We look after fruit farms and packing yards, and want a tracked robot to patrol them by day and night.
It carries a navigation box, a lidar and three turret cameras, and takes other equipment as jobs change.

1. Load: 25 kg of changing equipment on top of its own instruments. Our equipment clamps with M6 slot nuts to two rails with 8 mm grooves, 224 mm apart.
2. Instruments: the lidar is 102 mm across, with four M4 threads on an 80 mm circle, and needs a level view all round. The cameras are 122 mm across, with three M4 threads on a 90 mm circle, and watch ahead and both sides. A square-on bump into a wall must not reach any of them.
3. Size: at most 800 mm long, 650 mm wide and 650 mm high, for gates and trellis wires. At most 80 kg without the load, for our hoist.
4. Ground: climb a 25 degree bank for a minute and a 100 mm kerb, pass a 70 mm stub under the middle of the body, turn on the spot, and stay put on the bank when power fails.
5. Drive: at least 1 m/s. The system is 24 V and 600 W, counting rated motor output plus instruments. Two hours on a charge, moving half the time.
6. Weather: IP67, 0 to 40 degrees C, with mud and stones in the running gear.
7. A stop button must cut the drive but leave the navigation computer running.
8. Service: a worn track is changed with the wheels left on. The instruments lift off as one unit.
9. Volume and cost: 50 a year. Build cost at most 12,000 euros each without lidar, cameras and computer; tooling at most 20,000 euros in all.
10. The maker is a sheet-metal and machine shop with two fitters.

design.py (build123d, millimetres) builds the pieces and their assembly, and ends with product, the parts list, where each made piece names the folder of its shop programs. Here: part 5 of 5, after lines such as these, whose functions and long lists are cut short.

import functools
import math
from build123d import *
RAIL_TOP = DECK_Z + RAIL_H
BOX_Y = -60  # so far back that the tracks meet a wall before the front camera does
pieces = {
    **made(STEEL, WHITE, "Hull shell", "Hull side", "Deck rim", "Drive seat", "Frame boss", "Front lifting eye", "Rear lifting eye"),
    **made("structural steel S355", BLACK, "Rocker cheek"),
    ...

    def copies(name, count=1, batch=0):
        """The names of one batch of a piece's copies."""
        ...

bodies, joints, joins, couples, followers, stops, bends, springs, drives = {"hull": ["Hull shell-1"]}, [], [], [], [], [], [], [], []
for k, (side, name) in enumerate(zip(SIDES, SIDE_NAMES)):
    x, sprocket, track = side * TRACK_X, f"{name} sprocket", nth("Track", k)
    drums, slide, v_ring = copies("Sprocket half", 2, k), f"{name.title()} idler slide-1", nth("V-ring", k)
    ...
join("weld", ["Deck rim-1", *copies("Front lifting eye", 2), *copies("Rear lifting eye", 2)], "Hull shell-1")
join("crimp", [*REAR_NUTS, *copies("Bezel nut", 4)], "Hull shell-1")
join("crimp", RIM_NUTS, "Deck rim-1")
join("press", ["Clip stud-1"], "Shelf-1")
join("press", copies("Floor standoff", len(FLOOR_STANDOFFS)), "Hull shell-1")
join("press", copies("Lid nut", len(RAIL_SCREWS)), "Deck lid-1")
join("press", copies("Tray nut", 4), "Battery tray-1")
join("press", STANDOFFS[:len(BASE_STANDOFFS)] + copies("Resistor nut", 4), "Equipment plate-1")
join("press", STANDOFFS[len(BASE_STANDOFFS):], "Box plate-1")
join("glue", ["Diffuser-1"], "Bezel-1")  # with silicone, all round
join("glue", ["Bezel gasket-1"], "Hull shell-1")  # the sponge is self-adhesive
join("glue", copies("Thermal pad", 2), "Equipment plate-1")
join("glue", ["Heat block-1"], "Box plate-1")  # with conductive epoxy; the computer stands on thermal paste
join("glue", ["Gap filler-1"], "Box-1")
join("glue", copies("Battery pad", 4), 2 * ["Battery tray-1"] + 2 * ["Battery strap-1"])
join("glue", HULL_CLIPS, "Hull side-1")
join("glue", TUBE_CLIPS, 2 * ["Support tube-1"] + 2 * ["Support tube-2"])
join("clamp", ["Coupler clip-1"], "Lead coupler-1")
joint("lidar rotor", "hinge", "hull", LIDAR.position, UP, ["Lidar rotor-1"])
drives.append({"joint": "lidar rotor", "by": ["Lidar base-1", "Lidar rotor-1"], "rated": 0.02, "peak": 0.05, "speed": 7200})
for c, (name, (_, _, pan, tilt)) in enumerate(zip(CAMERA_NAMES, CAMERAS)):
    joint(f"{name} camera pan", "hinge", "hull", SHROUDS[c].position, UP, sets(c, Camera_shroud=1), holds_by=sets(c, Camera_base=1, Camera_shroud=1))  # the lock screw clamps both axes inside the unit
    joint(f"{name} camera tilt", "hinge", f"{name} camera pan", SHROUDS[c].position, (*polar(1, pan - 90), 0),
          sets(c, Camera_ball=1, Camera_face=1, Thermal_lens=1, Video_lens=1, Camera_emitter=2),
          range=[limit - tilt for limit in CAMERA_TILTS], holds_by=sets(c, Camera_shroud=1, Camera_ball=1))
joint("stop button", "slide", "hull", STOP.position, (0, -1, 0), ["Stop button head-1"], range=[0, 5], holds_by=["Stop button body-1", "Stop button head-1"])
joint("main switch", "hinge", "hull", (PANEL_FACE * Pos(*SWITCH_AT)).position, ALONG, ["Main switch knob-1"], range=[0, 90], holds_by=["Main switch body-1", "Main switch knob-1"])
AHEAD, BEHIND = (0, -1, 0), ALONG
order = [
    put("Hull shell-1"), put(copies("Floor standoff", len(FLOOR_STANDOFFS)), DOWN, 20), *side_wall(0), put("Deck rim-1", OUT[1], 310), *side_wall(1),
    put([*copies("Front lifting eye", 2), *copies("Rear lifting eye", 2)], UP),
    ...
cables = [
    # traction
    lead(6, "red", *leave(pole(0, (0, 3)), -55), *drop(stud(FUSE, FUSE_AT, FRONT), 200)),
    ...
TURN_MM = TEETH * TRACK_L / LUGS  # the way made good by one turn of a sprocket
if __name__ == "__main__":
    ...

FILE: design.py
    product = {
        "name": "Tracked patrol robot", "yearly": 50,
        "pieces": pieces, "bodies": bodies, "joins": joins, "joints": joints, "couples": couples, "followers": followers, "stops": stops, "bends": bends, "springs": springs,
        "drives": drives, "cables": cables, "order": order,
        "rolls": {"along": list(AHEAD), "wheels": []},
        "tools": [{"on": "Rail-1", "at": [0, BOX_Y, RAIL_TOP], "payload_kg": 25}],
        "carries": [{"on": copies("Rail", 2), "newtons": 250}],
        "show": [
            {"light": True, "seconds": 0.4},
            {"move": {"front camera tilt": 30, "front camera pan": 35, "left camera pan": -45, "left camera tilt": -18, "right camera pan": 80, "right camera tilt": -18}, "seconds": 1},
            {"move": {"front camera tilt": 0, "front camera pan": 0}, "seconds": 0.6},
            {"move": {"roll": TURN_MM, "left sprocket": 360, "right sprocket": 360, "lidar rotor": 1800, "left front rocker": 3, "right front rocker": 3}, "seconds": 1.5, "steady": True},
            {"move": {"roll": 2 * TURN_MM, "left sprocket": 720, "right sprocket": 720, "lidar rotor": 3600, "left front rocker": 0, "right front rocker": 0,
                      "left rear rocker": -3, "right rear rocker": -3}, "seconds": 1.5, "steady": True},
            {"move": {"roll": TURN_MM, "left sprocket": 360, "right sprocket": 360, "lidar rotor": 5400, "left rear rocker": 0, "right rear rocker": 0}, "seconds": 1.5},
        ],
        # 55 kg of base, and an estimated 10 kg of navigation kit
        "spec": {"size": [570, None, 560], "grams": 65000, "volts": 24, "watts": 600, "ip": 67},
    }
